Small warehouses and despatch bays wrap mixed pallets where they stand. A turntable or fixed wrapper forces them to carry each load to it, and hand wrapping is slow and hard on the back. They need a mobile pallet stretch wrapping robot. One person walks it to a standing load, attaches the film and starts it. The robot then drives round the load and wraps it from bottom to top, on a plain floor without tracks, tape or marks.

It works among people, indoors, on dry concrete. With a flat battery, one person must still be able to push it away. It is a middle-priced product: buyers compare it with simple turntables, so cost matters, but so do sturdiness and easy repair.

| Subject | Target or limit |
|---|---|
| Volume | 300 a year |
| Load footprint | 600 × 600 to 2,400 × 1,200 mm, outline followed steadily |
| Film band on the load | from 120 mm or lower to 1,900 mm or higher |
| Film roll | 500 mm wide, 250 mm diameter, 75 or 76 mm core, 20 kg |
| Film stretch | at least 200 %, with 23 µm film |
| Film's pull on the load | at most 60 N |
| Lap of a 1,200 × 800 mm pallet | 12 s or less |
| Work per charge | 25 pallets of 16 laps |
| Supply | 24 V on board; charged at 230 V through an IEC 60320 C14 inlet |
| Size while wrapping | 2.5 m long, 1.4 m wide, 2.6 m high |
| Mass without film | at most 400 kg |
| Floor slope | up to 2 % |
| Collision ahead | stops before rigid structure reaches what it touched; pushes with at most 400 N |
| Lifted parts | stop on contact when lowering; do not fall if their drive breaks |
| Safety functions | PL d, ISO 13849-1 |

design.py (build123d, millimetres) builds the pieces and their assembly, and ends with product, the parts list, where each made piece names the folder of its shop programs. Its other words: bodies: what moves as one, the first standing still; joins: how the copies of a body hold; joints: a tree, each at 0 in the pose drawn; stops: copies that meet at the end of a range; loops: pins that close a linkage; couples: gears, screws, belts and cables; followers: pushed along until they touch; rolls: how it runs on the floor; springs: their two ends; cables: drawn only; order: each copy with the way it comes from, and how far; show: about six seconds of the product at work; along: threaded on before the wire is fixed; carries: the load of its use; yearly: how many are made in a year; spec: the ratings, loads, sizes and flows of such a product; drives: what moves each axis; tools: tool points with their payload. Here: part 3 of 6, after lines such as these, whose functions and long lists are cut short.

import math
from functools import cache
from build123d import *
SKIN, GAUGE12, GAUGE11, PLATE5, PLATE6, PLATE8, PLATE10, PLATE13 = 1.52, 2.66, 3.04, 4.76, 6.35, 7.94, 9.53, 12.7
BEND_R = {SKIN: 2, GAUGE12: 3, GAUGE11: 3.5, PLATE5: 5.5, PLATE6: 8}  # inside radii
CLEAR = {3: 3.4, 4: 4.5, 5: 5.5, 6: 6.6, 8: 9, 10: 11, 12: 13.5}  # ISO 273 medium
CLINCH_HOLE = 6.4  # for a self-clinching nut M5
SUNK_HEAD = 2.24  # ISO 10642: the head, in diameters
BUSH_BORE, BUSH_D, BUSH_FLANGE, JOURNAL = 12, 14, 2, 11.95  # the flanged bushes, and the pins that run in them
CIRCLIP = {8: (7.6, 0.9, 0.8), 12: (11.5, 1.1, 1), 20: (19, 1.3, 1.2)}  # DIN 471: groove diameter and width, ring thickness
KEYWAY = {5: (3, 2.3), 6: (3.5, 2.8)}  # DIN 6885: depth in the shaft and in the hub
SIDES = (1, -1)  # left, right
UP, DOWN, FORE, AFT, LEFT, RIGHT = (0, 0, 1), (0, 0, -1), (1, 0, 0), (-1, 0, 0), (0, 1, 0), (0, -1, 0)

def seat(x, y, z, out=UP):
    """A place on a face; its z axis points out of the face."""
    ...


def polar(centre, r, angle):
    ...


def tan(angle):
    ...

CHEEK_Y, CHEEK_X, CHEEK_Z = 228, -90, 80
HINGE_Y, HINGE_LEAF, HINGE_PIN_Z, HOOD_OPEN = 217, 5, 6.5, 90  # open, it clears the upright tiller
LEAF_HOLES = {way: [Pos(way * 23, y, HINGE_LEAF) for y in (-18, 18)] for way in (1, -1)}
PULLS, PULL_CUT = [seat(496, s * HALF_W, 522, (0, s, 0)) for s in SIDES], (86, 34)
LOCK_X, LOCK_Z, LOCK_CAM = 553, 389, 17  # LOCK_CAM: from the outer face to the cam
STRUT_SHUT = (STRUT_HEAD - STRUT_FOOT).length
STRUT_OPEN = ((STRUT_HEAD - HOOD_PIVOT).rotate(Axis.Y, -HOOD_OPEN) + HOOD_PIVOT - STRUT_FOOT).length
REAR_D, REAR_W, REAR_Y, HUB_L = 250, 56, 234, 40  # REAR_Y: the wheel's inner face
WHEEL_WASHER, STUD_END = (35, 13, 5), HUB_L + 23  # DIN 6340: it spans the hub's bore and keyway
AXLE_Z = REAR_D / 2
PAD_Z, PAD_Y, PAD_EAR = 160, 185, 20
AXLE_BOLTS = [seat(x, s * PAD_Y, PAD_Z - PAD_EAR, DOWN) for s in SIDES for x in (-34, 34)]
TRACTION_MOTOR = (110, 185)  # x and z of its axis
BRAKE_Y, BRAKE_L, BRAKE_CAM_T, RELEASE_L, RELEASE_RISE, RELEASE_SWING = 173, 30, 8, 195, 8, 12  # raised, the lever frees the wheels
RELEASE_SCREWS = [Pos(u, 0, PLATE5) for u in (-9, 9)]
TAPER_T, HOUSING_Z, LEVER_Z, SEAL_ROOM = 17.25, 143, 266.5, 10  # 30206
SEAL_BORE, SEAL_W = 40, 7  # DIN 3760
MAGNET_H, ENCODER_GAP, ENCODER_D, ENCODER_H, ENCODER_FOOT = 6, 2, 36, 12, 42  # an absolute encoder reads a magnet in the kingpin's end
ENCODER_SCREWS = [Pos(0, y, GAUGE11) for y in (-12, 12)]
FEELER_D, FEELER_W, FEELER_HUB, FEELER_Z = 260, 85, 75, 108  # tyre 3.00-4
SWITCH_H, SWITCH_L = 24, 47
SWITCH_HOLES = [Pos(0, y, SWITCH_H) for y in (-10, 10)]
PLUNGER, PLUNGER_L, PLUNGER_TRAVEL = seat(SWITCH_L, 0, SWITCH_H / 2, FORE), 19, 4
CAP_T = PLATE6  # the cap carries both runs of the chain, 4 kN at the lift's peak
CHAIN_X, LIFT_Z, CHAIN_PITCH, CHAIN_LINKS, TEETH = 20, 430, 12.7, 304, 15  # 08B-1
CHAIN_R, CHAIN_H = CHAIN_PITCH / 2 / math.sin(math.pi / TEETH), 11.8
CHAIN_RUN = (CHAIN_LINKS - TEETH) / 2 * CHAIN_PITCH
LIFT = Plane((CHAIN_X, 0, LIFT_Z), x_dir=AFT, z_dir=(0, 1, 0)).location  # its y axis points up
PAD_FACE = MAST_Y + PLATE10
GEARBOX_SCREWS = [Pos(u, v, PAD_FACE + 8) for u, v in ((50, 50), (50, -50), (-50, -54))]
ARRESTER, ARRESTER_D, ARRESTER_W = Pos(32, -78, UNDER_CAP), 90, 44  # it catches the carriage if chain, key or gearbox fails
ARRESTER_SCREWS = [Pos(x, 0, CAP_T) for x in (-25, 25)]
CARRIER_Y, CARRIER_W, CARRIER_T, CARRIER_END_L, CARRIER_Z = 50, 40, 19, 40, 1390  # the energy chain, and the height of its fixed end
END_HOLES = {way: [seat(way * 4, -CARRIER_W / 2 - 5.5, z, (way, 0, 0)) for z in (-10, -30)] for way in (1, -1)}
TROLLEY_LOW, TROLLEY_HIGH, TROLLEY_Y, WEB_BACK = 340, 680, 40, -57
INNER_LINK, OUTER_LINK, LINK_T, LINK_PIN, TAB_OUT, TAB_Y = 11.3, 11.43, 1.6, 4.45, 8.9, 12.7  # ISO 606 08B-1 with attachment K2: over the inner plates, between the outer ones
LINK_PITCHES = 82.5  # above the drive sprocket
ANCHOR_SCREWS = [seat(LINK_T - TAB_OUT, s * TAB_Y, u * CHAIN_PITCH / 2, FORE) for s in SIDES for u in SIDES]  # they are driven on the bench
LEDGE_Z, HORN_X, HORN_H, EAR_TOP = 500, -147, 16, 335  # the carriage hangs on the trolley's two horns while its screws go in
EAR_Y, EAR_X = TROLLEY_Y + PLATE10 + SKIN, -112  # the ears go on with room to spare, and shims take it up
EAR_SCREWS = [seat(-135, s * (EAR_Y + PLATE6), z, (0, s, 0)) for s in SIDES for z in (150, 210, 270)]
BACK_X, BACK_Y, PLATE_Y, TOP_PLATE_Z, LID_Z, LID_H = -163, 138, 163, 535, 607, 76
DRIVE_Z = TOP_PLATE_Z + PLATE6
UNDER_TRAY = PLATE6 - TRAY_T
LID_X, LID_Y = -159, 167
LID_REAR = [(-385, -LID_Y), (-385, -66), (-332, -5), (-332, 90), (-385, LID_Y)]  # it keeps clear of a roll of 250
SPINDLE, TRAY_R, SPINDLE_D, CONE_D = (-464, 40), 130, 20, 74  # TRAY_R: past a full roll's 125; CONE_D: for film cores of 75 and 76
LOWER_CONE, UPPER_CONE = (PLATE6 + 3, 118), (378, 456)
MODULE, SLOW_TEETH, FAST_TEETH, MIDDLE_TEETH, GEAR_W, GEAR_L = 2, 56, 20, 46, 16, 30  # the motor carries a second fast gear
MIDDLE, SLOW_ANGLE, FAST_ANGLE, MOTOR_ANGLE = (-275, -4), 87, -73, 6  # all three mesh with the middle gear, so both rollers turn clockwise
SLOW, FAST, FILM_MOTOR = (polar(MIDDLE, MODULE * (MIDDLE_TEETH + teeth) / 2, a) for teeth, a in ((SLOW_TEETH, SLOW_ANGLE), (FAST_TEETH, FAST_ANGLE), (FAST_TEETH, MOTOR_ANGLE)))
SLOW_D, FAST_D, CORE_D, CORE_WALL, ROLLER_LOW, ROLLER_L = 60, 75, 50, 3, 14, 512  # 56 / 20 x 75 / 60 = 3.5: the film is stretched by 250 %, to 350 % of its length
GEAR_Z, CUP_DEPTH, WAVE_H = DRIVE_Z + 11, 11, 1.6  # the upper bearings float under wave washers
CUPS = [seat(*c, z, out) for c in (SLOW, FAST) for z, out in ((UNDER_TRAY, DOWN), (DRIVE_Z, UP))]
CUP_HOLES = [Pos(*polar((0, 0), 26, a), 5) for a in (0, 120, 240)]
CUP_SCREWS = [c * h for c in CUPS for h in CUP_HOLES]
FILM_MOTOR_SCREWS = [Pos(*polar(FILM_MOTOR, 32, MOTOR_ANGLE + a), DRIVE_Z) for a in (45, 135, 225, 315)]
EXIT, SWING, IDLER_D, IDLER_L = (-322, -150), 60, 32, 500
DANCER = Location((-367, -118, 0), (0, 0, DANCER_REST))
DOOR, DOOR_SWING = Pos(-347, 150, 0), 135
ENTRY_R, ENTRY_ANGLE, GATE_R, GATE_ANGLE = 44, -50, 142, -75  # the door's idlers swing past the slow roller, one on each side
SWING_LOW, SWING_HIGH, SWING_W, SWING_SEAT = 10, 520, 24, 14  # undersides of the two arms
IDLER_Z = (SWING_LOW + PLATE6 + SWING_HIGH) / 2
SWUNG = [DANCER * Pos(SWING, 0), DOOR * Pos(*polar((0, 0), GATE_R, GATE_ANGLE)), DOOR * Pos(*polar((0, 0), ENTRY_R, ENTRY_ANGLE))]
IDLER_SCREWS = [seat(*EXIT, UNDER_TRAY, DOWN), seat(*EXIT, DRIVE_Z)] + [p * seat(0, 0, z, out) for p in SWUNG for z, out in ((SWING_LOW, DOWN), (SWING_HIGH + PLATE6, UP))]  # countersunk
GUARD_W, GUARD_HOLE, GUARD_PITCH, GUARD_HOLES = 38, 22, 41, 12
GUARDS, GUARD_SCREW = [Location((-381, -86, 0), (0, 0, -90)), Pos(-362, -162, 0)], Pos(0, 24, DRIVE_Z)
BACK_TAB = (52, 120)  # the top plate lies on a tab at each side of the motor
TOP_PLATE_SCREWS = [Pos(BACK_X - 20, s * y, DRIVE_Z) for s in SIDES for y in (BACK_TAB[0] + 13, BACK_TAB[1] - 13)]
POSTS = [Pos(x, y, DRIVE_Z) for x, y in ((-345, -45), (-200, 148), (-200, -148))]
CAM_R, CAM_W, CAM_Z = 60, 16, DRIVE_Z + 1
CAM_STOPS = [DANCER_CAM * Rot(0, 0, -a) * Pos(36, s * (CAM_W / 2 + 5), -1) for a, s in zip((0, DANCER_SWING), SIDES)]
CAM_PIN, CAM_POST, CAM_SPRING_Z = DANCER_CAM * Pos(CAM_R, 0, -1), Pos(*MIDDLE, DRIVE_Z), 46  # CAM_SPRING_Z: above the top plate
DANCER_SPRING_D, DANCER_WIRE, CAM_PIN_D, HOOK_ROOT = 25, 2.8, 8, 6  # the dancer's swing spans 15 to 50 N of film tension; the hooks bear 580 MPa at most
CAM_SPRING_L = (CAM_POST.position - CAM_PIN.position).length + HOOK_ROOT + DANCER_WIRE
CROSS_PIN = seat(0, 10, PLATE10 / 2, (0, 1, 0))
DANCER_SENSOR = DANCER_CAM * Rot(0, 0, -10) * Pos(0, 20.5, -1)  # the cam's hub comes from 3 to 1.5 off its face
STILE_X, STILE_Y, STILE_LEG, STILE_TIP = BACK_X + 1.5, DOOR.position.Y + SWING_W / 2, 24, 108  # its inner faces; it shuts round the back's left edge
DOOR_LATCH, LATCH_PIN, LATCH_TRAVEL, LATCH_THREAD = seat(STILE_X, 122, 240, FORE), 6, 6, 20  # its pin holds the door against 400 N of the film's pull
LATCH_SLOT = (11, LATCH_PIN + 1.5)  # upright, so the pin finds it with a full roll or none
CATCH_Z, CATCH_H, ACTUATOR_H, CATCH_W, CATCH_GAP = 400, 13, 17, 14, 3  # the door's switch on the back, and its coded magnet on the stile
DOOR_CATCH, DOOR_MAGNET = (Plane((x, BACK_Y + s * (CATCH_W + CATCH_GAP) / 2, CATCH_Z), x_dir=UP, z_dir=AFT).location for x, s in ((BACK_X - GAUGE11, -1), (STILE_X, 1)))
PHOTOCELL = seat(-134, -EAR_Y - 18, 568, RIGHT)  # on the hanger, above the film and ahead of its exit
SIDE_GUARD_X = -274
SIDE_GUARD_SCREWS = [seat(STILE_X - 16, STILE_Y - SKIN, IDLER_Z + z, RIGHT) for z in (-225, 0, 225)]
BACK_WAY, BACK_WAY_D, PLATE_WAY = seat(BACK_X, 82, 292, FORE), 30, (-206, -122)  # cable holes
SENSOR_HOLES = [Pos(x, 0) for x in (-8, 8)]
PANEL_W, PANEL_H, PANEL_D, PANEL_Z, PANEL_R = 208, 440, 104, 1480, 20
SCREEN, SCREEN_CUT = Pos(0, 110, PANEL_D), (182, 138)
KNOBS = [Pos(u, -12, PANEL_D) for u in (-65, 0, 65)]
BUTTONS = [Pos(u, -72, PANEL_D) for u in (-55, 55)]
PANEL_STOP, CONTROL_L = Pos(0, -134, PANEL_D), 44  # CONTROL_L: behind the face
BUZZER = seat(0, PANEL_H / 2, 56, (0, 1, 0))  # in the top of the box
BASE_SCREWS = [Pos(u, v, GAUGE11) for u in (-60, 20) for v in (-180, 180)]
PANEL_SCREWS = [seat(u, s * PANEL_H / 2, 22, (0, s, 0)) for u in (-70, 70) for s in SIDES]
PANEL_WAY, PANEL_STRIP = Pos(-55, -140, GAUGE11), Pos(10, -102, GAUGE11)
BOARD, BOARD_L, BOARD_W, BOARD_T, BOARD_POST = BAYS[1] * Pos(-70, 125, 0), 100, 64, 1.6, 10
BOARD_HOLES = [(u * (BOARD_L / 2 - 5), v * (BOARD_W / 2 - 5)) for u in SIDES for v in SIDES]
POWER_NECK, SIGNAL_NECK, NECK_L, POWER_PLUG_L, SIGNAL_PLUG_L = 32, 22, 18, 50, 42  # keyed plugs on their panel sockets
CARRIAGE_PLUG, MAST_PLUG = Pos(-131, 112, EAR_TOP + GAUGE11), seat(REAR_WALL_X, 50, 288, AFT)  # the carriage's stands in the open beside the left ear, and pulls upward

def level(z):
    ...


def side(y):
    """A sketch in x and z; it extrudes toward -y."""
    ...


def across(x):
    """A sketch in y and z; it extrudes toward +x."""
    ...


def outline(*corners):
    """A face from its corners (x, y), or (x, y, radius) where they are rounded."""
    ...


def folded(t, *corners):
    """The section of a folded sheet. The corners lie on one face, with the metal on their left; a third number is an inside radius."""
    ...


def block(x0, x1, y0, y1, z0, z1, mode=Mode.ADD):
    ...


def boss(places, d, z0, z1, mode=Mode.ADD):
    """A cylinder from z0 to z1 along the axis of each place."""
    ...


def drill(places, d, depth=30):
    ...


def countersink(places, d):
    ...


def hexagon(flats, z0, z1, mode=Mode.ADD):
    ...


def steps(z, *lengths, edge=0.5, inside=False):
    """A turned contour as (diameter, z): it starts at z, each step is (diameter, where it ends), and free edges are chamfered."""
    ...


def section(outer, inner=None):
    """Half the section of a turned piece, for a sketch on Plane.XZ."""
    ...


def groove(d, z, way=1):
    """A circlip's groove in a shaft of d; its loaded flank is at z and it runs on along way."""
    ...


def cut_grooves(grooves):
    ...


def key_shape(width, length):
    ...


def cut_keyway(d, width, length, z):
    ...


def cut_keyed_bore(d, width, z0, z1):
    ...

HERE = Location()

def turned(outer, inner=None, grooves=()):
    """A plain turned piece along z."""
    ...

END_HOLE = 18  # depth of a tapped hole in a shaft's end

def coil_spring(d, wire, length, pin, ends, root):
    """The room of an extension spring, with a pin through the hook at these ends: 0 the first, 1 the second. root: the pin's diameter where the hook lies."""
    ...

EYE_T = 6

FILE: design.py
def make_top_plate():
    rear = [(x + 3, max(-PLATE_Y, min(y, PLATE_Y)), 3) for x, y in LID_REAR]
    with BuildPart() as plate:
        with BuildSketch(level(TOP_PLATE_Z)):
            add(outline((BACK_X, PLATE_Y, 3), (BACK_X, -PLATE_Y, 3), *rear[:-1], (rear[-1][0] + 4, PLATE_Y, 3)))
            with Locations(PLATE_WAY):
                Circle(10, mode=Mode.SUBTRACT)
        extrude(amount=PLATE6)
        drill(CUPS[1::2] + [Pos(*FILM_MOTOR, DRIVE_Z)], 40.2)
        drill(CUP_SCREWS, 5, 14)
        drill([p * Pos(0, 0, DRIVE_Z) for p in (DANCER, DOOR)], BUSH_D)
        drill([CAM_POST], POST_PILOT)  # H7
        countersink(IDLER_SCREWS[1:2], 6)
        drill(FILM_MOTOR_SCREWS, CLEAR[6])
        drill(TOP_PLATE_SCREWS + [g * GUARD_SCREW for g in GUARDS], CLEAR[5])
        drill(POSTS + CAM_STOPS, 6)
        drill([DANCER_SENSOR * h for h in SENSOR_HOLES], 4)
    return plate.part


def make_carriage_back():
    with BuildPart() as back:
        with BuildSketch(level(PLATE6)):
            add(folded(GAUGE11, (BACK_X - 22, -BACK_Y), (BACK_X, -BACK_Y, 6), (BACK_X, BACK_Y)))
        extrude(amount=TOP_PLATE_Z - PLATE6 - 12)
        with BuildSketch(side(BACK_TAB[1]), side(-BACK_TAB[0])):
            add(folded(GAUGE11, (BACK_X, TOP_PLATE_Z - 12), (BACK_X, TOP_PLATE_Z), (BACK_X - 30, TOP_PLATE_Z)))
        extrude(amount=BACK_TAB[1] - BACK_TAB[0])
        drill(TOP_PLATE_SCREWS, CLINCH_HOLE, 14)
        drill([BACK_WAY], BACK_WAY_D, 5)
        with BuildSketch(Plane(DOOR_LATCH)):
            SlotOverall(*LATCH_SLOT, rotation=90)
        extrude(amount=-8, mode=Mode.SUBTRACT)
        drill([DOOR_CATCH * h for h in SENSOR_HOLES], 4, 5)
    return back.part


EAR_HOLES = [seat(p.position.X, PLATE6 / 2, p.position.Z, LEFT) for p in EAR_SCREWS[:3]]


def make_carriage_ear():
    with BuildPart() as ear:
        with BuildSketch(side(PLATE6 / 2)):
            add(outline((BACK_X, PLATE6), (EAR_X, PLATE6), (EAR_X, EAR_TOP), (BACK_X, EAR_TOP)))
        extrude(amount=PLATE6)
        drill(EAR_HOLES, CLEAR[8])
    return ear.part


def make_hanger():
    _, y, z = PHOTOCELL.position
    with BuildPart() as hanger:
        with BuildSketch(across(BACK_X)):
            add(folded(PLATE5, (y, z + 20), (y, LEDGE_Z), (EAR_Y + 12, LEDGE_Z)))
        extrude(amount=EAR_X - BACK_X)
        with BuildSketch(level(LEDGE_Z)):
            with Locations(*[(BACK_X, s * (TROLLEY_Y + PLATE10 / 2)) for s in SIDES]):
                Rectangle(2 * (HORN_X + 0.3 - BACK_X), PLATE10 + 2 * SKIN)
        extrude(amount=PLATE5, mode=Mode.SUBTRACT)
        block(BACK_X, LID_X + 5, y, -EAR_Y, LEDGE_Z, z + 20, Mode.SUBTRACT)  # it clears the lid
        drill([PHOTOCELL], 18.5)  # M18
    return hanger.part


def make_plug_bracket():
    """It lies on the left ear."""
    x, y, _ = CARRIAGE_PLUG.position
    with BuildPart() as bracket:
        with BuildSketch(level(EAR_TOP)):
            add(outline((x - 13, EAR_Y), (EAR_X, EAR_Y), (x + 22, y - 30, 20), (x + 22, y + 22, 20), (x - 22, y + 22, 20), (x - 22, y - 16, 10), (x - 13, y - 30, 10)))
        extrude(amount=GAUGE11)
        drill([CARRIAGE_PLUG], POWER_NECK + 0.3)
    return bracket.part


def make_ear_shim():
    """It is cut in several thicknesses, and the one that fills the gap is slid in."""
    with BuildPart() as shim:
        with BuildSketch(side(SKIN / 2)):
            with Locations((EAR_HOLES[1].position.X, EAR_HOLES[1].position.Z)):
                RectangleRounded(40, 156, 4)
        extrude(amount=SKIN)
        drill(EAR_HOLES, CLEAR[10])
    return shim.part


def make_side_guard():
    """The door's panel: it shuts off the motor and the slow roller on the operator's side."""
    with BuildPart() as guard:
        with BuildSketch(level(IDLER_Z)):
            add(folded(SKIN, (STILE_X - 8, STILE_Y), (SIDE_GUARD_X, STILE_Y), (SIDE_GUARD_X, STILE_Y - 12)))
        extrude(amount=IDLER_L / 2, both=True)
        drill(SIDE_GUARD_SCREWS, CLEAR[4])
    return guard.part


def guard_holes():
    return [seat(0, 0, IDLER_Z + GUARD_PITCH * (k - (GUARD_HOLES - 1) / 2), (0, -1, 0)) for k in range(GUARD_HOLES)]


def make_guard_post():
    with BuildPart() as post:
        with BuildSketch(across(-GUARD_W / 2)):
            add(folded(PLATE5, (31, TOP_PLATE_Z), (0, TOP_PLATE_Z), (0, PLATE6)))
        extrude(amount=GUARD_W)
        drill(guard_holes(), GUARD_HOLE, 6)
        drill([GUARD_SCREW], 5, 14)
    return post.part


def make_door_strip():
    with BuildPart() as strip:
        with BuildSketch(side(GAUGE11)):
            with Locations((0, IDLER_Z)):
                RectangleRounded(GUARD_W, SWING_HIGH + PLATE6 - SWING_LOW, 2)
        extrude(amount=GAUGE11)
        drill(guard_holes(), GUARD_HOLE)
    return strip.part


def make_door_stile():
    """The door's free edge: it carries the latch, the magnet and the side guard."""
    with BuildPart() as stile:
        with BuildSketch(level(SWING_LOW)):
            add(folded(GAUGE11, (STILE_X - STILE_LEG, STILE_Y), (STILE_X, STILE_Y), (STILE_X, STILE_TIP)))
        extrude(amount=SWING_HIGH + PLATE6 - SWING_LOW)
        drill([DOOR_LATCH * Pos(0, 0, GAUGE11)], CLEAR[12], 4)
        drill(SIDE_GUARD_SCREWS + [DOOR_MAGNET * h for h in SENSOR_HOLES], 4, 6)
    return stile.part


def door_arm(face):
    """A rail from the hinge to the stile, a spur for the entry idler, and a sickle that reaches between the rollers."""
    half, end = SWING_W / 2, STILE_X - DOOR.position.X
    with BuildPart() as arm:
        with BuildSketch():
            add(outline((0, -half), (end, -half), (end, half, BEND_R[GAUGE11] + 0.5), (0, half)))
            with Locations(polar((0, 0), ENTRY_R / 2, ENTRY_ANGLE)):
                SlotCenterToCenter(ENTRY_R, SWING_W, rotation=ENTRY_ANGLE)
            SlotArc(Edge.make_circle(GATE_R, start_angle=GATE_ANGLE, end_angle=-2), SWING_W)
            Circle(SWING_SEAT / 2 + 0.1, mode=Mode.SUBTRACT)
        extrude(amount=PLATE6)
        countersink([DOOR.inverse() * p * face for p in SWUNG[1:]], 6)
    return arm.part


def make_lower_door_arm():
    return door_arm(seat(0, 0, 0, DOWN))


def make_upper_door_arm():
    return door_arm(seat(0, 0, PLATE6))


def make_swing_arm():
    with BuildPart() as arm:
        with BuildSketch():
            with Locations((SWING / 2, 0)):
                SlotCenterToCenter(SWING, SWING_W)
            Circle(SWING_SEAT / 2 + 0.1, mode=Mode.SUBTRACT)
        extrude(amount=PLATE6)
        countersink([Pos(SWING, 0, PLATE6)], 6)
    return arm.part


SWING_SHAFT, DOOR_SHAFT = (steps(0, (JOURNAL, PLATE6 + BUSH_FLANGE), (SWING_SEAT, SWING_LOW + PLATE6), (16, SWING_HIGH), (SWING_SEAT, TOP_PLATE_Z - BUSH_FLANGE - 1), (JOURNAL, top), edge=0.3)
                           for top in (CAM_Z + PLATE10 + 1, DRIVE_Z))  # shoulders set the arms' height; 1 of end play


def make_door_shaft():
    return turned(DOOR_SHAFT)


def make_swing_shaft():
    with BuildPart() as shaft:
        add(turned(SWING_SHAFT))
        drill([Pos(0, 0, CAM_Z) * CROSS_PIN], 4)
    return shaft.part


def make_cam():
    """A lever with an eccentric hub for the sensor."""
    with BuildPart() as cam:
        with BuildSketch():
            with Locations((-3, 0)):
                Circle(11)
            with Locations((CAM_R / 2, 0)):
                SlotCenterToCenter(CAM_R, CAM_W)
        extrude(amount=PLATE10)
        drill([Pos(0, 0, PLATE10)], 12)
        drill([Pos(CAM_R, 0, PLATE10)], CAM_PIN_D)
        boss([CROSS_PIN], 4, -25, 5, Mode.SUBTRACT)
    return cam.part


def make_cross_pin():
    return turned([(4, 0), (4, 20)])


POST_PILOT, POST_STUD, POST_SEAT = 12, 13, GEAR_Z - BUSH_FLANGE - DRIVE_Z
POST_CLIP = POST_SEAT + GEAR_W + 2 * BUSH_FLANGE + 0.3
HOOK_GROOVE = (HOOK_ROOT, CAM_PIN_D, CAM_SPRING_Z - 2, 4)
HOOK_PIN = steps(3, (CAM_PIN_D - 0.05, 1 + PLATE10), (12, POST_CLIP + 3), (CAM_PIN_D, CAM_SPRING_Z + 14))  # plug welded from below
HOOK_POST = steps(-POST_STUD, (10, -3), (POST_PILOT - 0.02, 0), (24, POST_SEAT), (JOURNAL, POST_CLIP + 3), (CAM_PIN_D, CAM_SPRING_Z + 14), edge=0.3)
HOOK_POST_GROOVES = [(7.7, 10, -6, 3), groove(BUSH_BORE, POST_CLIP), HOOK_GROOVE]  # the thread's relief comes first


def make_cam_pin():
    """The spring's hook lies in its groove."""
    return turned(HOOK_PIN, grooves=[HOOK_GROOVE])


def make_cam_post():
    """The middle gear runs on it, and the spring's other hook lies in the groove above."""
    return turned(HOOK_POST, grooves=HOOK_POST_GROOVES)


def make_dancer_spring():
    return coil_spring(DANCER_SPRING_D, DANCER_WIRE, CAM_SPRING_L, CAM_PIN_D, [0, 1], HOOK_ROOT)


IDLER_TUBE = steps(-IDLER_L / 2, (IDLER_D, IDLER_L / 2))
IDLER_BORE = steps(-IDLER_L / 2, (25.99, 8 - IDLER_L / 2), (24, IDLER_L / 2 - 8), (25.99, IDLER_L / 2), inside=True, edge=0.3)  # 6000 pressed in
IDLER_SHAFTS = {name: steps(low - IDLER_Z, (10, 8 - IDLER_L / 2), (12, IDLER_L / 2 - 8), (10, high - IDLER_Z), edge=0.3)
                for name, low, high in (("swing", SWING_LOW + PLATE6, SWING_HIGH), ("exit", PLATE6, TOP_PLATE_Z))}


def make_idler_tube():
    return turned(IDLER_TUBE, IDLER_BORE)


def idler_shaft(name):
    contour = IDLER_SHAFTS[name]
    with BuildPart() as shaft:
        with BuildSketch(Plane.XZ):
            add(section(contour))
        revolve(axis=Axis.Z)
        drill([seat(0, 0, contour[0][1], DOWN), seat(0, 0, contour[-1][1])], 6, END_HOLE)
    return shaft.part


def make_idler_shaft():
    return idler_shaft("swing")


def make_exit_shaft():
    return idler_shaft("exit")


ROLLER_SHAFT = steps(UNDER_TRAY, (15, UNDER_TRAY + 9), (20, DRIVE_Z - WAVE_H - 9), (15, GEAR_Z + GEAR_L))  # k6 for 6002
GEAR_KEY = (5, 22, GEAR_Z + GEAR_L / 2)
CUP, CUP_BORE = steps(-CUP_DEPTH, (40, 0), (64, 5)), steps(-CUP_DEPTH, (32.02, 0), (27, 5), inside=True)  # H7 for 6002


def make_roller_shaft():
    with BuildPart() as shaft:
        with BuildSketch(Plane.XZ):
            add(section(ROLLER_SHAFT))
        revolve(axis=Axis.Z)
        cut_keyway(15, *GEAR_KEY)
    return shaft.part


def ring(d, bore, length):
    with BuildPart() as piece:
        with BuildSketch():
            Circle(d / 2)
            Circle(bore / 2, mode=Mode.SUBTRACT)
        extrude(amount=length)
    return piece.part


def make_roller_disc():
    return ring(CORE_D - 2 * CORE_WALL - 0.2, 20.2, PLATE6)


def make_roller_core():
    return ring(CORE_D, CORE_D - 2 * CORE_WALL, ROLLER_L)


def make_slow_tread():
    return ring(SLOW_D, CORE_D, ROLLER_L)


def make_fast_tread():
    return ring(FAST_D, CORE_D, ROLLER_L)


def make_bearing_cup():
    with BuildPart() as cup:
        with BuildSketch(Plane.XZ):
            add(section(CUP, CUP_BORE))
        revolve(axis=Axis.Z)
        drill(CUP_HOLES, CLEAR[5], 6)
    return cup.part


BACKLASH, GEAR_HUB = 0.15, 34
GEAR_SCREW = seat(7.5 + 2 + 8, 0, (GEAR_W + GEAR_L) / 2, FORE)  # it bears on the key


def gear_blank(teeth, keyed):
    """Outside and bore: with a hub for key and set screw, or plain for two bushes."""
    rim = (MODULE * (teeth + 2), GEAR_W)
    return (steps(0, rim, (GEAR_HUB, GEAR_L)), steps(0, (15, GEAR_L), inside=True)) if keyed else (steps(0, rim), steps(0, (BUSH_D, GEAR_W), inside=True))


def gear(teeth, keyed=True):
    """Involute, 20 degrees."""
    pitch = MODULE * teeth / 2
    base, root, tip = pitch * math.cos(math.radians(20)), pitch - 1.25 * MODULE, pitch + MODULE + 0.5

    def flank(r, s):
        roll = math.acos(min(base / r, 1))
        half = (math.pi * MODULE / 2 - BACKLASH) / (2 * pitch) + tan(20) - math.radians(20) - (math.tan(roll) - roll)
        return Vector(polar((0, 0), r, s * (180 / teeth - math.degrees(half))))

    start = max(base, root)
    edges = [Edge.make_line(flank(root, -1), flank(root, 1)), Edge.make_line(flank(tip, -1), flank(tip, 1))]
    for s in SIDES:
        edges.append(Edge.make_three_point_arc(flank(start, s), flank((start + tip) / 2, s), flank(tip, s)))
        if start > root:
            edges.append(Edge.make_line(flank(root, s), flank(start, s)))
    gap = Face(Wire(edges)).rotate(Axis.Z, 180 / teeth)
    with BuildPart() as wheel:
        with BuildSketch(Plane.XZ):
            add(section(*gear_blank(teeth, keyed)))
        revolve(axis=Axis.Z)
        with BuildSketch():
            with PolarLocations(0, teeth):
                add(gap)
        extrude(amount=GEAR_W, mode=Mode.SUBTRACT)
        if keyed:
            block(0, 7.5 + KEYWAY[5][1], -2.5, 2.5, 0, GEAR_L, Mode.SUBTRACT)
            drill([GEAR_SCREW], 5, 10)
    return wheel.part


def make_slow_gear():
    return gear(SLOW_TEETH)


def make_fast_gear():
    return gear(FAST_TEETH)


def make_middle_gear():
    return gear(MIDDLE_TEETH, keyed=False)


def meshing(centre, teeth, angle):
    """The place of a gear that stands at that angle from the middle one, turned into mesh with it."""
    return Location((*centre, 0), (0, 0, angle + 180 + 180 / teeth + angle * MIDDLE_TEETH / teeth))


SLOW_AXIS, FAST_AXIS, MOTOR_AXIS = meshing(SLOW, SLOW_TEETH, SLOW_ANGLE), meshing(FAST, FAST_TEETH, FAST_ANGLE), meshing(FILM_MOTOR, FAST_TEETH, MOTOR_ANGLE)

SPINDLE_ROD = steps(PLATE6, (SPINDLE_D, UPPER_CONE[1] + 5))
SPINDLE_COLLAR, COLLAR_GRUB = Pos(*SPINDLE, LOWER_CONE[1] + 0.3), seat(SPINDLE_D / 2 + 8, 0, 7, FORE)
SPINDLE_GROOVES = [groove(SPINDLE_D, UPPER_CONE[0], -1), groove(SPINDLE_D, UPPER_CONE[1] + 0.3)]
CONES = {"lower": [(95, LOWER_CONE[0]), (96, LOWER_CONE[0] + 0.5), (96, 18), (CONE_D, 18), (CONE_D, LOWER_CONE[1] - 6), (CONE_D - 8, LOWER_CONE[1])],
         "upper": [(CONE_D - 2, UPPER_CONE[0]), (CONE_D, UPPER_CONE[0] + 1), (CONE_D, UPPER_CONE[1] - 34), (CONE_D - 12, UPPER_CONE[1] - 14), (36, UPPER_CONE[1])]}
CONE_BORE = SPINDLE_D + 0.5
CONE_BORES = {name: steps(low, (CONE_BORE, high), inside=True) for name, (low, high) in (("lower", LOWER_CONE), ("upper", UPPER_CONE))}


def make_roll_spindle():
    with BuildPart() as rod:
        with BuildSketch(Plane.XZ):
            add(section(SPINDLE_ROD))
        revolve(axis=Axis.Z)
        cut_grooves(SPINDLE_GROOVES)
        drill([seat(0, 0, PLATE6, DOWN)], 10, 26)
    return rod.part


def make_spindle_collar():
    with BuildPart() as collar:
        add(ring(32, SPINDLE_D + 0.05, 14))
        drill([COLLAR_GRUB], 6, 10)
    return collar.part


def make_lower_cone():
    return turned(CONES["lower"], CONE_BORES["lower"])


def make_upper_cone():
    return turned(CONES["upper"], CONE_BORES["upper"])


def make_carriage_lid():
    r, low = BEND_R[SKIN] + SKIN, LID_Z - LID_H
    with BuildPart() as lid:
        with BuildSketch(across(LID_REAR[0][0])):
            add(folded(SKIN, (LID_Y, low), (LID_Y, LID_Z), (-LID_Y, LID_Z), (-LID_Y, low)))
        extrude(amount=LID_X - r - 0.5 - LID_REAR[0][0])
        with BuildSketch(side(LID_Y - r - 0.5)):
            add(folded(SKIN, (LID_X, low), (LID_X, LID_Z), (LID_X - 10, LID_Z)))
        extrude(amount=2 * (LID_Y - r - 0.5))
        with BuildSketch(level(LID_Z)):
            add(outline(*LID_NOTCH))
        extrude(amount=-SKIN, mode=Mode.SUBTRACT)
        drill([Pos(0, 0, LID_Z - DRIVE_Z) * p for p in POSTS], CLEAR[6])
    return lid.part


LID_NOTCH = [*LID_REAR[1:-1], (LID_REAR[-1][0], LID_Y - 6)]

def make_lid_wall():
    with BuildPart() as wall:
        with BuildSketch(level(LID_Z - LID_H)):
            add(folded(SKIN, *LID_NOTCH[::-1], (LID_REAR[0][0], 4 - LID_Y)))
        extrude(amount=LID_H - SKIN)
    return wall.part


# ---- Panel box ----
def make_panel_front():
    with BuildPart() as front:
        with BuildSketch(across(SKIN - PANEL_W / 2)):
            add(folded(SKIN, (PANEL_H / 2, 0), (PANEL_H / 2, PANEL_D, PANEL_R), (-PANEL_H / 2, PANEL_D, PANEL_R), (-PANEL_H / 2, 0)))
        extrude(amount=PANEL_W - 2 * SKIN)
        with Locations(SCREEN):
            Box(*SCREEN_CUT, 10, mode=Mode.SUBTRACT)
        drill([*KNOBS, *BUTTONS, PANEL_STOP, BUZZER], 22.3, 5)
        drill(PANEL_SCREWS, CLEAR[5], 5)
    return front.part


def make_panel_side():
    with BuildPart() as plate:
        with BuildSketch(across(-SKIN / 2)):
            add(outline((PANEL_H / 2, 0), (PANEL_H / 2, PANEL_D, PANEL_R + SKIN), (-PANEL_H / 2, PANEL_D, PANEL_R + SKIN), (-PANEL_H / 2, 0)))
        extrude(amount=SKIN)
    return plate.part


def make_panel_base():
    v = PANEL_H / 2 - SKIN
    with BuildPart() as base:
        with BuildSketch(across(-PANEL_W / 2 + 6)):
            add(folded(GAUGE11, (-v, 34), (-v, 0), (v, 0), (v, 34)))
        extrude(amount=PANEL_W - 12)
        drill(BASE_SCREWS, CLEAR[5])
        drill([PANEL_WAY], 20)
        drill(PANEL_SCREWS, CLINCH_HOLE, 8)
    return base.part


def make_relay_board():
    """It takes the safety controller's output to contactor and brake, with the brake's relay and the coils' clamps."""
    with BuildPart() as board:
        with BuildSketch():
            Rectangle(BOARD_L, BOARD_W)
            with Locations(*BOARD_HOLES):
                Circle(1.6, mode=Mode.SUBTRACT)
        extrude(amount=BOARD_T)
    return board.part


# ---- Standard parts ----
SCREW_HEADS = {"ISO4762": {3: (5.5, 3, 2.5), 4: (7, 4, 3), 5: (8.5, 5, 4), 6: (10, 6, 5), 8: (13, 8, 6), 10: (16, 10, 8)},
               "ISO7380": {4: (7.6, 2.2, 2.5), 5: (9.5, 2.75, 3), 6: (10.5, 3.3, 4), 8: (14, 4.4, 5), 10: (17.5, 5.5, 6)}}  # diameter, height, key
NUTS = {"ISO4032": {10: (16, 8.4)}, "ISO4035": {8: (13, 4), 10: (16, 5), 20: (30, 10)}, "ISO7040": {8: (13, 9.2), 12: (18, 14.4)}}  # flats, height
BEARINGS = {6000: (10, 26, 8), 6001: (12, 28, 8), 6002: (15, 32, 9)}


@cache
def screw(standard, d, length):
    with BuildPart() as piece:
        boss([HERE], d, -length, 0)
        if standard == "ISO4017":
            hexagon(13, 0, 5.3)
        elif standard == "ISO10642":
            Cone(d / 2, SUNK_HEAD * d / 2, (SUNK_HEAD - 1) * d / 2, align=(Align.CENTER, Align.CENTER, Align.MAX))
            hexagon(2 * d / 3, -0.4 * d, 0, Mode.SUBTRACT)
        elif standard == "ISO4026":
            hexagon(d / 2, -d / 2, 0, Mode.SUBTRACT)
        else:
            head, height, key = SCREW_HEADS[standard][d]
            boss([HERE], head, 0, height)
            fillet(piece.edges().sort_by(Axis.Z)[-1], height * (0.8 if standard == "ISO7380" else 0.1))
            hexagon(key, height * 0.4, height, Mode.SUBTRACT)
    return piece.part


def make_tapping_screw():
    with BuildPart() as piece:
        boss([HERE], 4.2, -19, 0)
        boss([HERE], 8, 0, 3.1)
    return piece.part


@cache
def nut(standard, d):
    flats, height = NUTS[standard][d]
    with BuildPart() as piece:
        hexagon(flats, 0, height)
        Hole(d / 2)
    return piece.part


def make_clinch_nut():
    return turned([(CLINCH_HOLE, -0.9), (CLINCH_HOLE, 0), (8.7, 0), (8.7, 2)], [(5, -0.9), (5, 2)])


CIRCLIP_FORM = {8: (3.2, 1.5, 1.2, 1.8), 12: (3.3, 1.8, 1.7, 3.3), 20: (4, 2.6, 2, 3.6)}  # lug, back, plier hole, gap


@cache
def circlip(d):
    (root, _, thick), (lug, back, hole, gap) = CIRCLIP[d], CIRCLIP_FORM[d]
    inner, eye = root / 2, gap / 2 + hole
    with BuildPart() as clip:
        with BuildSketch() as flat:
            with Locations((0, 0.2 * back)):
                Circle(inner + 0.8 * back)
            with Locations((-eye, -0.6 * inner), (eye, -0.6 * inner)):
                Rectangle(2 * hole, inner + lug, align=(Align.CENTER, Align.MAX))
            Circle(inner + lug, mode=Mode.INTERSECT)
            Circle(inner, mode=Mode.SUBTRACT)
            Rectangle(gap, inner + 2 * lug, align=(Align.CENTER, Align.MAX), mode=Mode.SUBTRACT)
            fillet(flat.vertices(), 0.15 * back)
            with Locations(*[(s * eye, -math.sqrt((inner + lug - hole) ** 2 - eye**2)) for s in SIDES]):
                Circle(hole / 2, mode=Mode.SUBTRACT)
        extrude(amount=thick)
    return clip.part


@cache
def parallel_key(width, length):
    with BuildPart() as key:
        extrude(key_shape(width, length), amount=width)
    return key.part


@cache
def bearing(number, outer):
    bore, d, width = BEARINGS[number]
    race = bore + 0.32 * (d - bore)
    return ring(d, race + 0.1, width) if outer else ring(race, bore, width)


@cache
def floating_bearing(outer):
    """A 6002 whose outer ring only its balls locate; they are drawn as one bead on the inner ring."""
    width = BEARINGS[6002][2]
    with BuildPart() as piece:
        add(bearing(6002, outer))
        with Locations((0, 0, width / 2)):
            Torus(10.5, 2.05 if outer else 2, mode=Mode.SUBTRACT if outer else Mode.ADD)
    return piece.part


TAPER_BORE, TAPER_OD, TAPER_B, TAPER_C, TAPER_ROLLER, TAPER_ROLLERS = 30, 62, 16, 14, 7.5, 16  # 30206, from its data sheet
TAPER_ANGLE, TAPER_LEAN, TAPER_APEX, TAPER_REACH = 13.856, 11.927, -100.123, 111.295
STANDING = (Align.CENTER, Align.CENTER, Align.MIN)


def make_taper_cup():
    with BuildPart() as cup:
        Cylinder(TAPER_OD / 2, TAPER_C, align=STANDING)
        fillet(cup.edges().filter_by(GeomType.CIRCLE).sort_by(Axis.Z)[0], 1)
        Cone(0.04 - TAPER_APEX * tan(TAPER_ANGLE), 0.04 + (TAPER_C - TAPER_APEX) * tan(TAPER_ANGLE), TAPER_C, align=STANDING, mode=Mode.SUBTRACT)
    return cup.part


def make_taper_cone():
    """Inner ring, rollers and cage."""
    half, long = TAPER_ANGLE - TAPER_LEAN, 0.68 * TAPER_B
    low, high, lip = TAPER_T - 0.87 * TAPER_B, TAPER_T - 0.19 * TAPER_B, 0.12 * TAPER_ROLLER
    r_low, r_high = ((z - TAPER_APEX) * tan(TAPER_LEAN - half) + 0.05 for z in (low, high))
    cage, flare, rib = (TAPER_BORE + TAPER_OD) / 4 + 0.2 * TAPER_ROLLER, 0.41 * TAPER_B * tan(TAPER_LEAN), r_high + 0.35 * TAPER_ROLLER
    with BuildPart() as cone:
        with Locations((0, 0, (low + high) / 2)):
            Cone(cage - flare, cage + flare, 0.82 * TAPER_B)
            Cone(cage - flare - lip, cage + flare - lip, 0.82 * TAPER_B, mode=Mode.SUBTRACT)
        with Locations(*[Rot(0, 0, 360 * k / TAPER_ROLLERS) * Pos(0, 0, TAPER_APEX) * Rot(0, TAPER_LEAN, 0) * Pos(0, 0, TAPER_REACH) for k in range(TAPER_ROLLERS)]):
            Cone((TAPER_REACH - long / 2) * tan(half), (TAPER_REACH + long / 2) * tan(half), long)
        with BuildSketch(Plane.XZ):
            Polygon((TAPER_BORE / 2, TAPER_T - TAPER_B), (r_low + lip, TAPER_T - TAPER_B), (r_low + lip, low), (r_low, low), (r_high, high), (rib, high), (rib, TAPER_T), (TAPER_BORE / 2, TAPER_T), align=None)
        revolve(axis=Axis.Z)
        fillet(cone.edges().filter_by(GeomType.CIRCLE).group_by(Axis.Z)[-1].sort_by(SortBy.RADIUS)[0], 1)
    return cone.part


def make_flanged_bush():
    return turned([(BUSH_D + 0.04, -PLATE6), (BUSH_D + 0.04, 0), (20, 0), (20, BUSH_FLANGE)], [(BUSH_BORE, -PLATE6), (BUSH_BORE, BUSH_FLANGE)])


def tube_insert(width, height, wall, head, lining=None):
    """A plug for a tube's end or, with a lining, a bush for cables; its ribs are left out."""
    with BuildPart() as insert:
        with BuildSketch():
            RectangleRounded(width, height, 3)
        extrude(amount=head)
        fillet(insert.edges().group_by(Axis.Z)[-1], head / 2)
        with BuildSketch():
            RectangleRounded(width - 2 * wall + 0.04, height - 2 * wall + 0.04, 3 - wall)
        extrude(amount=-12)
        if lining:
            with BuildSketch(level(head)):
                RectangleRounded(width - 2 * (wall + lining), height - 2 * (wall + lining), 1)
            extrude(amount=-12 - head, mode=Mode.SUBTRACT)
    return insert.part


def buffer(d, height):
    with BuildPart() as piece:
        boss([HERE], d, 0, height)
        boss([HERE], 8, -8, 0)
    return piece.part


def make_shaft_seal():
    lip = SEAL_BORE / 2 - 0.2
    with BuildPart() as seal:
        with BuildSketch(Plane.XZ):
            add(outline((lip + 1, 0), (TAPER_OD / 2, 0), (TAPER_OD / 2, SEAL_W), (29, SEAL_W), (29, 1.5), (23, 1.5), (22.5, 6), (lip + 1, 6), (lip, 5), (lip + 1, 3)))
        revolve(axis=Axis.Z)
    return seal.part


def make_grease_nipple():
    with BuildPart() as nipple:
        add(turned([(6, -5.5), (6, 3), (4.9, 4.4), (4.9, 5.8), (6.5, 6.8), (6.5, 7.9), (3.2, 10.5)]))
        hexagon(7, 0, 3)
    return nipple.part


def make_wave_washer():
    """At its working height, 1.4 under the free one."""
    sheet = 0.4
    wave = (WAVE_H - sheet) / 2
    rims = [Edge.make_spline([(*polar((0, 0), d / 2, a), wave + wave * math.cos(math.radians(3 * a))) for a in range(0, 360, 10)], periodic=True) for d in (26.4, 31.6)]
    with BuildPart() as washer:
        extrude(Face.make_surface_from_curves(*rims), amount=sheet, dir=UP)
    return washer.part


def standoff(d, flats, height, stud):
    with BuildPart() as post:
        hexagon(flats, 0, height)
        boss([HERE], d, -stud, 0)
        drill([Pos(0, 0, height)], d, 2.4 * d)
    return post.part


def make_tie_rod():
    with BuildPart() as rod:
        boss([HERE], 8, -250, 0)
    return rod.part


def make_spring_eye():
    with BuildPart() as eye:
        Torus(11, 3, rotation=(0, 90, 0))
        boss([HERE], 10, -85, -10)
    return eye.part


# ---- Wheels ----
def wheel_rim(d, width, hub, keyed):
    """A cast centre with eight windows; its inner face is at z = 0."""
    r = d / 2
    with BuildPart() as rim:
        with BuildSketch(Plane.XZ):
            add(outline((0, 0), (24, 0), (24, width - 26), (r - 6, width - 20), (r - 6, 0), (r, 0), (r, width), (r - 7, width), (r - 10, width - 6), (26, width - 9), (22, hub), (0, hub)))
        revolve(axis=Axis.Z)
        with BuildSketch():
            with PolarLocations(0, 8, 0):
                add(outline((0.38 * r, -0.035 * r, 2), (0.85 * r, -0.17 * r, 5), (0.85 * r, 0.17 * r, 5), (0.38 * r, 0.035 * r, 2)))
        extrude(amount=width, mode=Mode.SUBTRACT)
        if keyed:
            cut_keyed_bore(20, 6, 0, width)
        else:
            Hole(13.55)
    return rim.part


def solid_tyre(d, rim, width):
    with BuildPart() as tyre:
        with BuildSketch(Plane.XZ):
            add(outline((rim / 2, 0), (d / 2, 0, 9), (d / 2, width, 9), (rim / 2, width)))
        revolve(axis=Axis.Z)
    return tyre.part


def make_feeler_tyre():
    r, w = FEELER_D / 2, FEELER_W / 2
    with BuildPart() as tyre:
        with BuildSketch(Plane.XZ):
            add(outline((50, -27.5), (64, -27.5), (72, -w, 14), (r, -w, 36), (r, w, 36), (72, w, 14), (64, 27.5), (50, 27.5)))
            with Locations(*[(r - abs(z) * 0.12, z) for z in (-18, 0, 18)]):
                Rectangle(9, 3, mode=Mode.SUBTRACT)
        revolve(axis=Axis.Z)
        with Locations(*[Rot(0, 0, 12 * k + 3 * s) * Pos(r - 13, 0, s * (w - 9)) * Rot(0, -s * 48, 0) for k in range(30) for s in SIDES]):
            Box(9, 5, 36, mode=Mode.SUBTRACT)  # the grooves of the tread
    return tyre.part


def make_feeler_rim():
    half = [(13.55, FEELER_HUB / 2 - 1), (20, FEELER_HUB / 2 - 1), (24, 8), (44, 6), (47.5, 30), (64, 31), (64, 27.5), (50, 27.5)]
    with BuildPart() as rim:
        with BuildSketch(Plane.XZ):
            add(outline(*half, *[(r, -z) for r, z in half[::-1]]))
        revolve(axis=Axis.Z)
        boss([Pos(*polar((0, 0), 35, a)) for a in (45, 135, 225, 315)], 12, -14, 14)  # its four bolts
    return rim.part


# ---- Drive units ----
MOTOR_PLUG_L = 42
TRACTION_PLUG = Pos(TRACTION_MOTOR[0], 155, TRACTION_MOTOR[1] + 60)
LIFT_MOTOR = LIFT * seat(-40, 72, PAD_FACE + 48, LEFT)
LIFT_PLUG = LIFT_MOTOR * seat(-46, 0, 148, AFT)


def make_transaxle():
    x, z = TRACTION_MOTOR
    axle = seat(0, 0, AXLE_Z, (0, 1, 0))
    with BuildPart() as case:
        with BuildSketch(side(45)):
            with Locations((0, AXLE_Z)):
                Circle(78)  # the differential
            with Locations((0.55 * x, 0.55 * z + 0.45 * AXLE_Z), (x, z)):
                Circle(56)  # the two spur stages
        extrude(amount=85)
        boss([axle], 70, -70, 70)
        boss([axle], 46, -CHEEK_Y - 2, CHEEK_Y + 2)
        for s in SIDES:
            block(-46, 46, s * PAD_Y - 18, s * PAD_Y + 18, PAD_Z - PAD_EAR, PAD_Z)
            boss([axle], 25.1, s * 60, s * REAR_Y, Mode.SUBTRACT)
        drill(AXLE_BOLTS, CLEAR[10])
    return case.part


def make_traction_motor():
    with BuildPart() as motor:
        boss([HERE], 108, 0, 10)
        boss([HERE], 98, 10, 128)
        block(-14, 14, 40, 60, 95, 125)  # terminal box
    return motor.part


def make_traction_brake():
    with BuildPart() as brake:
        boss([HERE], 80, 0, BRAKE_L)
        drill([Pos(0, 0, BRAKE_L)], 16.1, 10)
    return brake.part


def make_brake_cam():
    with BuildPart() as cam:
        boss([HERE], 32, -BRAKE_CAM_T, 0)
        boss([HERE], 16, -BRAKE_CAM_T - 10, -BRAKE_CAM_T)
        drill(RELEASE_SCREWS, 5, PLATE5 + BRAKE_CAM_T)
    return cam.part


def motor_plug(d):
    """A keyed plug on a motor's own socket."""
    return turned(steps(0, (d, MOTOR_PLUG_L), edge=2))


def make_half_shaft():
    with BuildPart() as shaft:
        with BuildSketch(Plane.XZ):
            add(section(steps(60 - REAR_Y, (25, 0), (20, HUB_L - 1), (12, STUD_END))))
        revolve(axis=Axis.Z)
        cut_keyway(20, 6, 28, HUB_L / 2)
    return shaft.part


def make_lift_gearbox():
    worm = seat(-40, 0, PAD_FACE + 48, (0, 1, 0))
    with BuildPart() as box:
        block(-62, 62, -66, 62, PAD_FACE, PAD_FACE + 8)
        boss([HERE], 96, PAD_FACE + 8, PAD_FACE + 86)
        boss([worm], 54, -40, 62)
        boss([worm], 84, 62, 72)
        boss([HERE], 30.1, PAD_FACE, PAD_FACE + 86, Mode.SUBTRACT)
        boss([HERE], 69, PAD_FACE + 38.9, PAD_FACE + 57.1, Mode.SUBTRACT)
        drill(GEARBOX_SCREWS, CLEAR[8], 9)
    return box.part


def make_lift_motor():
    with BuildPart() as motor:
        boss([HERE], 80, 0, 170)
        boss([HERE], 74, 170, 215)  # brake and encoder
        block(-46, -30, -18, 18, 130, 166)  # terminal box
    return motor.part


def make_lift_quill():
    with BuildPart() as quill:
        boss([HERE], 30, PAD_FACE + 8, PAD_FACE + 86)
        boss([HERE], 68, PAD_FACE + 39, PAD_FACE + 57)  # the worm wheel
        cut_keyed_bore(20, 6, PAD_FACE, PAD_FACE + 86)
    return quill.part


def make_flange_housing():
    """UCFL204 with its outer ring."""
    with BuildPart() as housing:
        with BuildSketch():
            add(outline((-70, 0, 12), (0, -34, 30), (70, 0, 12), (0, 34, 30)))
            SlotCenterToCenter(90, 23)
        extrude(amount=12)
        boss([HERE], 58, 0, 25.5)
        Hole(14.15)
        drill([Pos(u, 0, 12) for u in (-45, 45)], 12)
    return housing.part


FLANGE_GRUB = seat(16, 0, 29, FORE)


def make_flange_insert():
    with BuildPart() as insert:
        boss([HERE], 28.2, 2.3, 33.3)
        Hole(10)
        drill([FLANGE_GRUB], 6, 8)
    return insert.part


SPROCKET_GRUB = seat(10 + 2.5 + 8, 0, 14, FORE)


def sprocket(driving):
    with BuildPart() as wheel:
        with BuildSketch(level(-3.6)):
            Circle(33.1)
            with PolarLocations(0, TEETH):
                add(outline((CHAIN_R - 4.4, -3.2, 3), (CHAIN_R + 5, -7), (CHAIN_R + 5, 7), (CHAIN_R - 4.4, 3.2, 3)), mode=Mode.SUBTRACT)
            with PolarLocations(CHAIN_R, TEETH):
                Circle(4.35, mode=Mode.SUBTRACT)
        extrude(amount=7.2)
        if driving:
            boss([HERE], 45, 0, 24.4)
            cut_keyed_bore(20, 6, -4, 25)
            boss([SPROCKET_GRUB], 6, -10, 4, Mode.SUBTRACT)
        else:
            boss([HERE], 44, -5.5, 5.5)
            Hole(13.55)
    return wheel.part


def make_chain():
    """The inner plates are drawn as two bands, and only the connecting link has outer ones."""
    run = CHAIN_RUN / CHAIN_PITCH
    rollers = []
    for k in range(CHAIN_LINKS // 2):
        x, y = (CHAIN_R, k * CHAIN_PITCH) if k <= run else polar((0, CHAIN_RUN), CHAIN_R, (k - run) * 360 / TEETH)
        rollers += [Pos(x, y), Pos(-x, CHAIN_RUN - y)]
    with BuildPart() as chain:
        with BuildSketch(level(3.9), level(-INNER_LINK / 2)):
            with Locations((0, CHAIN_RUN / 2)):
                SlotCenterToCenter(CHAIN_RUN, 2 * CHAIN_R + CHAIN_H, rotation=90)
                SlotCenterToCenter(CHAIN_RUN, 2 * CHAIN_R - CHAIN_H, rotation=90, mode=Mode.SUBTRACT)
        extrude(amount=INNER_LINK / 2 - 3.9)
        boss(rollers, 8.5, -3.9, 3.9)
        boss([Pos(CHAIN_R, (LINK_PITCHES + u / 2) * CHAIN_PITCH) for u in SIDES], LINK_PIN + 0.05, -INNER_LINK, INNER_LINK, Mode.SUBTRACT)
    return chain.part


def make_connecting_link():
    """Two bent plates on two pins; its spring clip is left out."""
    y = OUTER_LINK / 2
    with BuildPart() as link:
        with BuildSketch():
            for s in SIDES:
                add(outline((CHAIN_H / 2, s * y), (-TAB_OUT, s * y, 2.4), (-TAB_OUT, s * 17), (LINK_T - TAB_OUT, s * 17), (LINK_T - TAB_OUT, s * (y + LINK_T), 0.8), (CHAIN_H / 2, s * (y + LINK_T))))
        extrude(amount=(CHAIN_PITCH + CHAIN_H) / 2, both=True)
        boss([seat(0, 0, u * CHAIN_PITCH / 2, LEFT) for u in SIDES], LINK_PIN, -8.5, 8.5)
        drill(ANCHOR_SCREWS, CLEAR[4], 3)
    return link.part


def make_arrester():
    with BuildPart() as case:
        boss([seat(0, 0, -ARRESTER_D / 2 - 5, LEFT)], ARRESTER_D, -ARRESTER_W / 2, ARRESTER_W / 2)
        block(-36, 36, -10, 10, -30, 0)
        block(-ARRESTER_D / 2, -30, 4, ARRESTER_W / 2, -ARRESTER_D, -ARRESTER_D / 2)  # the rope's mouth
        drill(ARRESTER_SCREWS, 8, CAP_T + 16)
    return case.part


def make_rope_eye():
    with BuildPart() as eye:
        boss([HERE], 22, -EYE_T / 2, EYE_T / 2)
        block(-3, 3, 0, 20, -EYE_T / 2, EYE_T / 2)
        boss([seat(0, 0, 0, LEFT)], 8, 20, 55)
        Hole(5.25)
    return eye.part


def carrier_end(way):
    """An end bracket of the energy chain; the cables are tied to it."""
    with BuildPart() as end:
        block(0, way * CARRIER_T, -CARRIER_W / 2, CARRIER_W / 2, -CARRIER_END_L, 0)
        block(way * 2, way * (CARRIER_T - 2), 5 - CARRIER_W / 2, CARRIER_W / 2 - 5, -CARRIER_END_L, 0, Mode.SUBTRACT)
        block(0, way * 4, -CARRIER_W / 2 - 11, -CARRIER_W / 2, -CARRIER_END_L, 0)
        drill(END_HOLES[way], CLEAR[4])
    return end.part


def make_film_motor():
    with BuildPart() as motor:
        boss([HERE], 80, -70, 0)  # the gearhead
        boss([HERE], 76, -215, -70)
        boss([HERE], 40, 0, 3)  # its pilot
        drill([Pos(0, 0, 3)], 15.1, 40)
        drill([Pos(*polar((0, 0), 32, a)) for a in (45, 135, 225, 315)], 6, 14)
    return motor.part


def make_film_shaft():
    with BuildPart() as shaft:
        boss([HERE], 15, TOP_PLATE_Z - 37, GEAR_Z + GEAR_L)
        cut_keyway(15, *GEAR_KEY)
    return shaft.part


# ---- Hood fittings ----
def hinge_leaf(way):
    pin = seat(0, 0, HINGE_PIN_Z, (0, 1, 0))
    with BuildPart() as leaf:
        block(way * 7, way * 35, -30, 30, 0, HINGE_LEAF)
        for y0, y1 in ((-14.8, 14.8),) if way > 0 else ((-30, -15), (15, 30)):
            boss([pin], 12, y0, y1)
            block(0, way * 8, y0, y1, 1, HINGE_LEAF)
        boss([pin], 6.1 if way > 0 else 6, -15, 15, Mode.SUBTRACT if way > 0 else Mode.ADD)
        drill(LEAF_HOLES[way], CLEAR[5])
    return leaf.part


def snap_in(cut, rim, height, depth):
    """A case that snaps into a cut-out in the sheet: bezel, body and two barbs."""
    with BuildPart() as case:
        with BuildSketch():
            RectangleRounded(cut[0] + 2 * rim, cut[1] + 2 * rim, 3)
        extrude(amount=height)
        block(0.1 - cut[0] / 2, cut[0] / 2 - 0.1, 0.1 - cut[1] / 2, cut[1] / 2 - 0.1, -depth, 0)
        with BuildSketch(across(-8)):
            y = cut[1] / 2
            add(outline((-y - 0.5, -SKIN), (0.1 - y, -SKIN - 5), (y - 0.1, -SKIN - 5), (y + 0.5, -SKIN)))
        extrude(amount=16)
    return case.part


def make_pull():
    with BuildPart() as pull:
        add(snap_in(PULL_CUT, 4, 2, 18))
        block(2 - PULL_CUT[0] / 2, PULL_CUT[0] / 2 - 2, 2 - PULL_CUT[1] / 2, PULL_CUT[1] / 2 - 2, -16, 2, Mode.SUBTRACT)
    return pull.part


def make_lock_barrel():
    with BuildPart() as barrel:
        boss([HERE], 19, -16, 0)
        block(-10, 10, -8, 8, -16, 0, Mode.INTERSECT)
        boss([HERE], 23, 0, 2.5)
        Hole(6.55)
    return barrel.part


def make_lock_plug():
    with BuildPart() as plug:
        boss([HERE], 13, -LOCK_CAM, 2.5)
        block(-4, 4, -1, 1, -8, 2.5, Mode.SUBTRACT)  # the keyhole
    return plug.part


def make_lock_cam():
    with BuildPart() as cam:
        with BuildSketch(level(-LOCK_CAM)):
            add(outline((-8, -8, 7), (35, -8, 2), (35, 8, 2), (-8, 8, 7)))
        extrude(amount=-2)
    return cam.part


def panel_nut(d, flats, height):
    with BuildPart() as piece:
        hexagon(flats, -height, 0)
        Hole(d / 2)
    return piece.part


STRUT_BODY = STRUT_OPEN - STRUT_SHUT + 62


def make_strut_tube():
    with BuildPart() as tube:
        boss([HERE], 15, 18, STRUT_BODY)
        block(-5, 5, -6, 6, 0, 18)
        boss([seat(0, 0, 0, FORE)], 16, -5, 5)
        boss([seat(0, 0, 0, FORE)], 8.1, -5, 5, Mode.SUBTRACT)
        boss([HERE], 12.1, 25, STRUT_BODY - 20, Mode.SUBTRACT)
        boss([HERE], 6.1, 25, STRUT_BODY, Mode.SUBTRACT)
    return tube.part


def make_strut_rod():
    eye = seat(0, 0, STRUT_SHUT, FORE)
    with BuildPart() as rod:
        boss([HERE], 12, 34, 42)  # the piston meets the rod's guide when the hood is open
        boss([HERE], 6, 42, STRUT_SHUT - 6)
        boss([eye], 16, -5, 5)
        boss([eye], 8.1, -5, 5, Mode.SUBTRACT)
    return rod.part


# ---- Controls; each stands on the face of its panel ----
def operator(d, height, thread=22, length=CONTROL_L):
    with BuildPart() as head:
        boss([HERE], d, 0, height)
        fillet(head.edges().sort_by(Axis.Z)[-1], min(height, d) / 4)
        boss([HERE], thread, -length, 0)
    return head.part


def make_stop_button(guard):
    with BuildPart() as button:
        boss([HERE], 40, guard + 16, guard + 30)
        fillet(button.edges().sort_by(Axis.Z)[-1], 6)
        boss([HERE], 29.5, guard, guard + 16)
        boss([HERE], 22, -CONTROL_L, guard)
    return button.part


def make_stop_guard():
    return turned([(66, 0), (66, 18), (58, 26)], [(22.3, 0), (22.3, 2), (50, 2), (52, 26)])


def make_screen():
    with BuildPart() as screen:
        add(snap_in(SCREEN_CUT, 7, 6, 32))
        block(-77, 77, -45, 45, 5, 6, Mode.SUBTRACT)
    return screen.part


def make_screen_glass():
    with BuildPart() as glass:
        block(-77, 77, -45, 45, 5, 5.8)
    return glass.part


def make_legend_plate():
    with BuildPart() as plate:
        with BuildSketch():
            with Locations((0, -40)):
                RectangleRounded(186, 114, 4)
        extrude(amount=LEGEND_T)
        drill([Pos(p.position.X, p.position.Y, LEGEND_T) for p in KNOBS + BUTTONS], 22.3)
    return plate.part


LEGEND_T = 0.91


def limit_switch(hole):
    """Its roller plunger points along +x; its two holes are plain or tapped."""
    with BuildPart() as switch:
        block(-8, SWITCH_L, -15, 15, 0, SWITCH_H)
        boss([PLUNGER], 9.1, -12, 0, Mode.SUBTRACT)
        boss([PLUNGER], 13, -12, -2, Mode.SUBTRACT)
        drill(SWITCH_HOLES, hole)
    return switch.part


def make_limit_plunger():
    """Its roller is drawn fast to it."""
    with BuildPart() as plunger:
        add(turned([(12.9, -5), (12.9, -2), (9, -2), (9, PLUNGER_L - 6)]))
        boss([seat(0, 0, PLUNGER_L - 5, LEFT)], 10, -2, 2)
    return plunger.part


def sensor(height):
    with BuildPart() as case:
        block(-13, 13, -CATCH_W / 2, CATCH_W / 2, 0, height)
        boss(SENSOR_HOLES, CLEAR[4], 0, height, Mode.SUBTRACT)
    return case.part


def make_corner_sensor():
    with BuildPart() as case:
        boss([HERE], ENCODER_D, -ENCODER_H, 0)
        drill(ENCODER_SCREWS, 4, GAUGE11 + 9)
    return case.part


def make_corner_magnet():
    with BuildPart() as holder:
        hexagon(13, 0, MAGNET_H)
        boss([HERE], 8, -12, 0)
    return holder.part
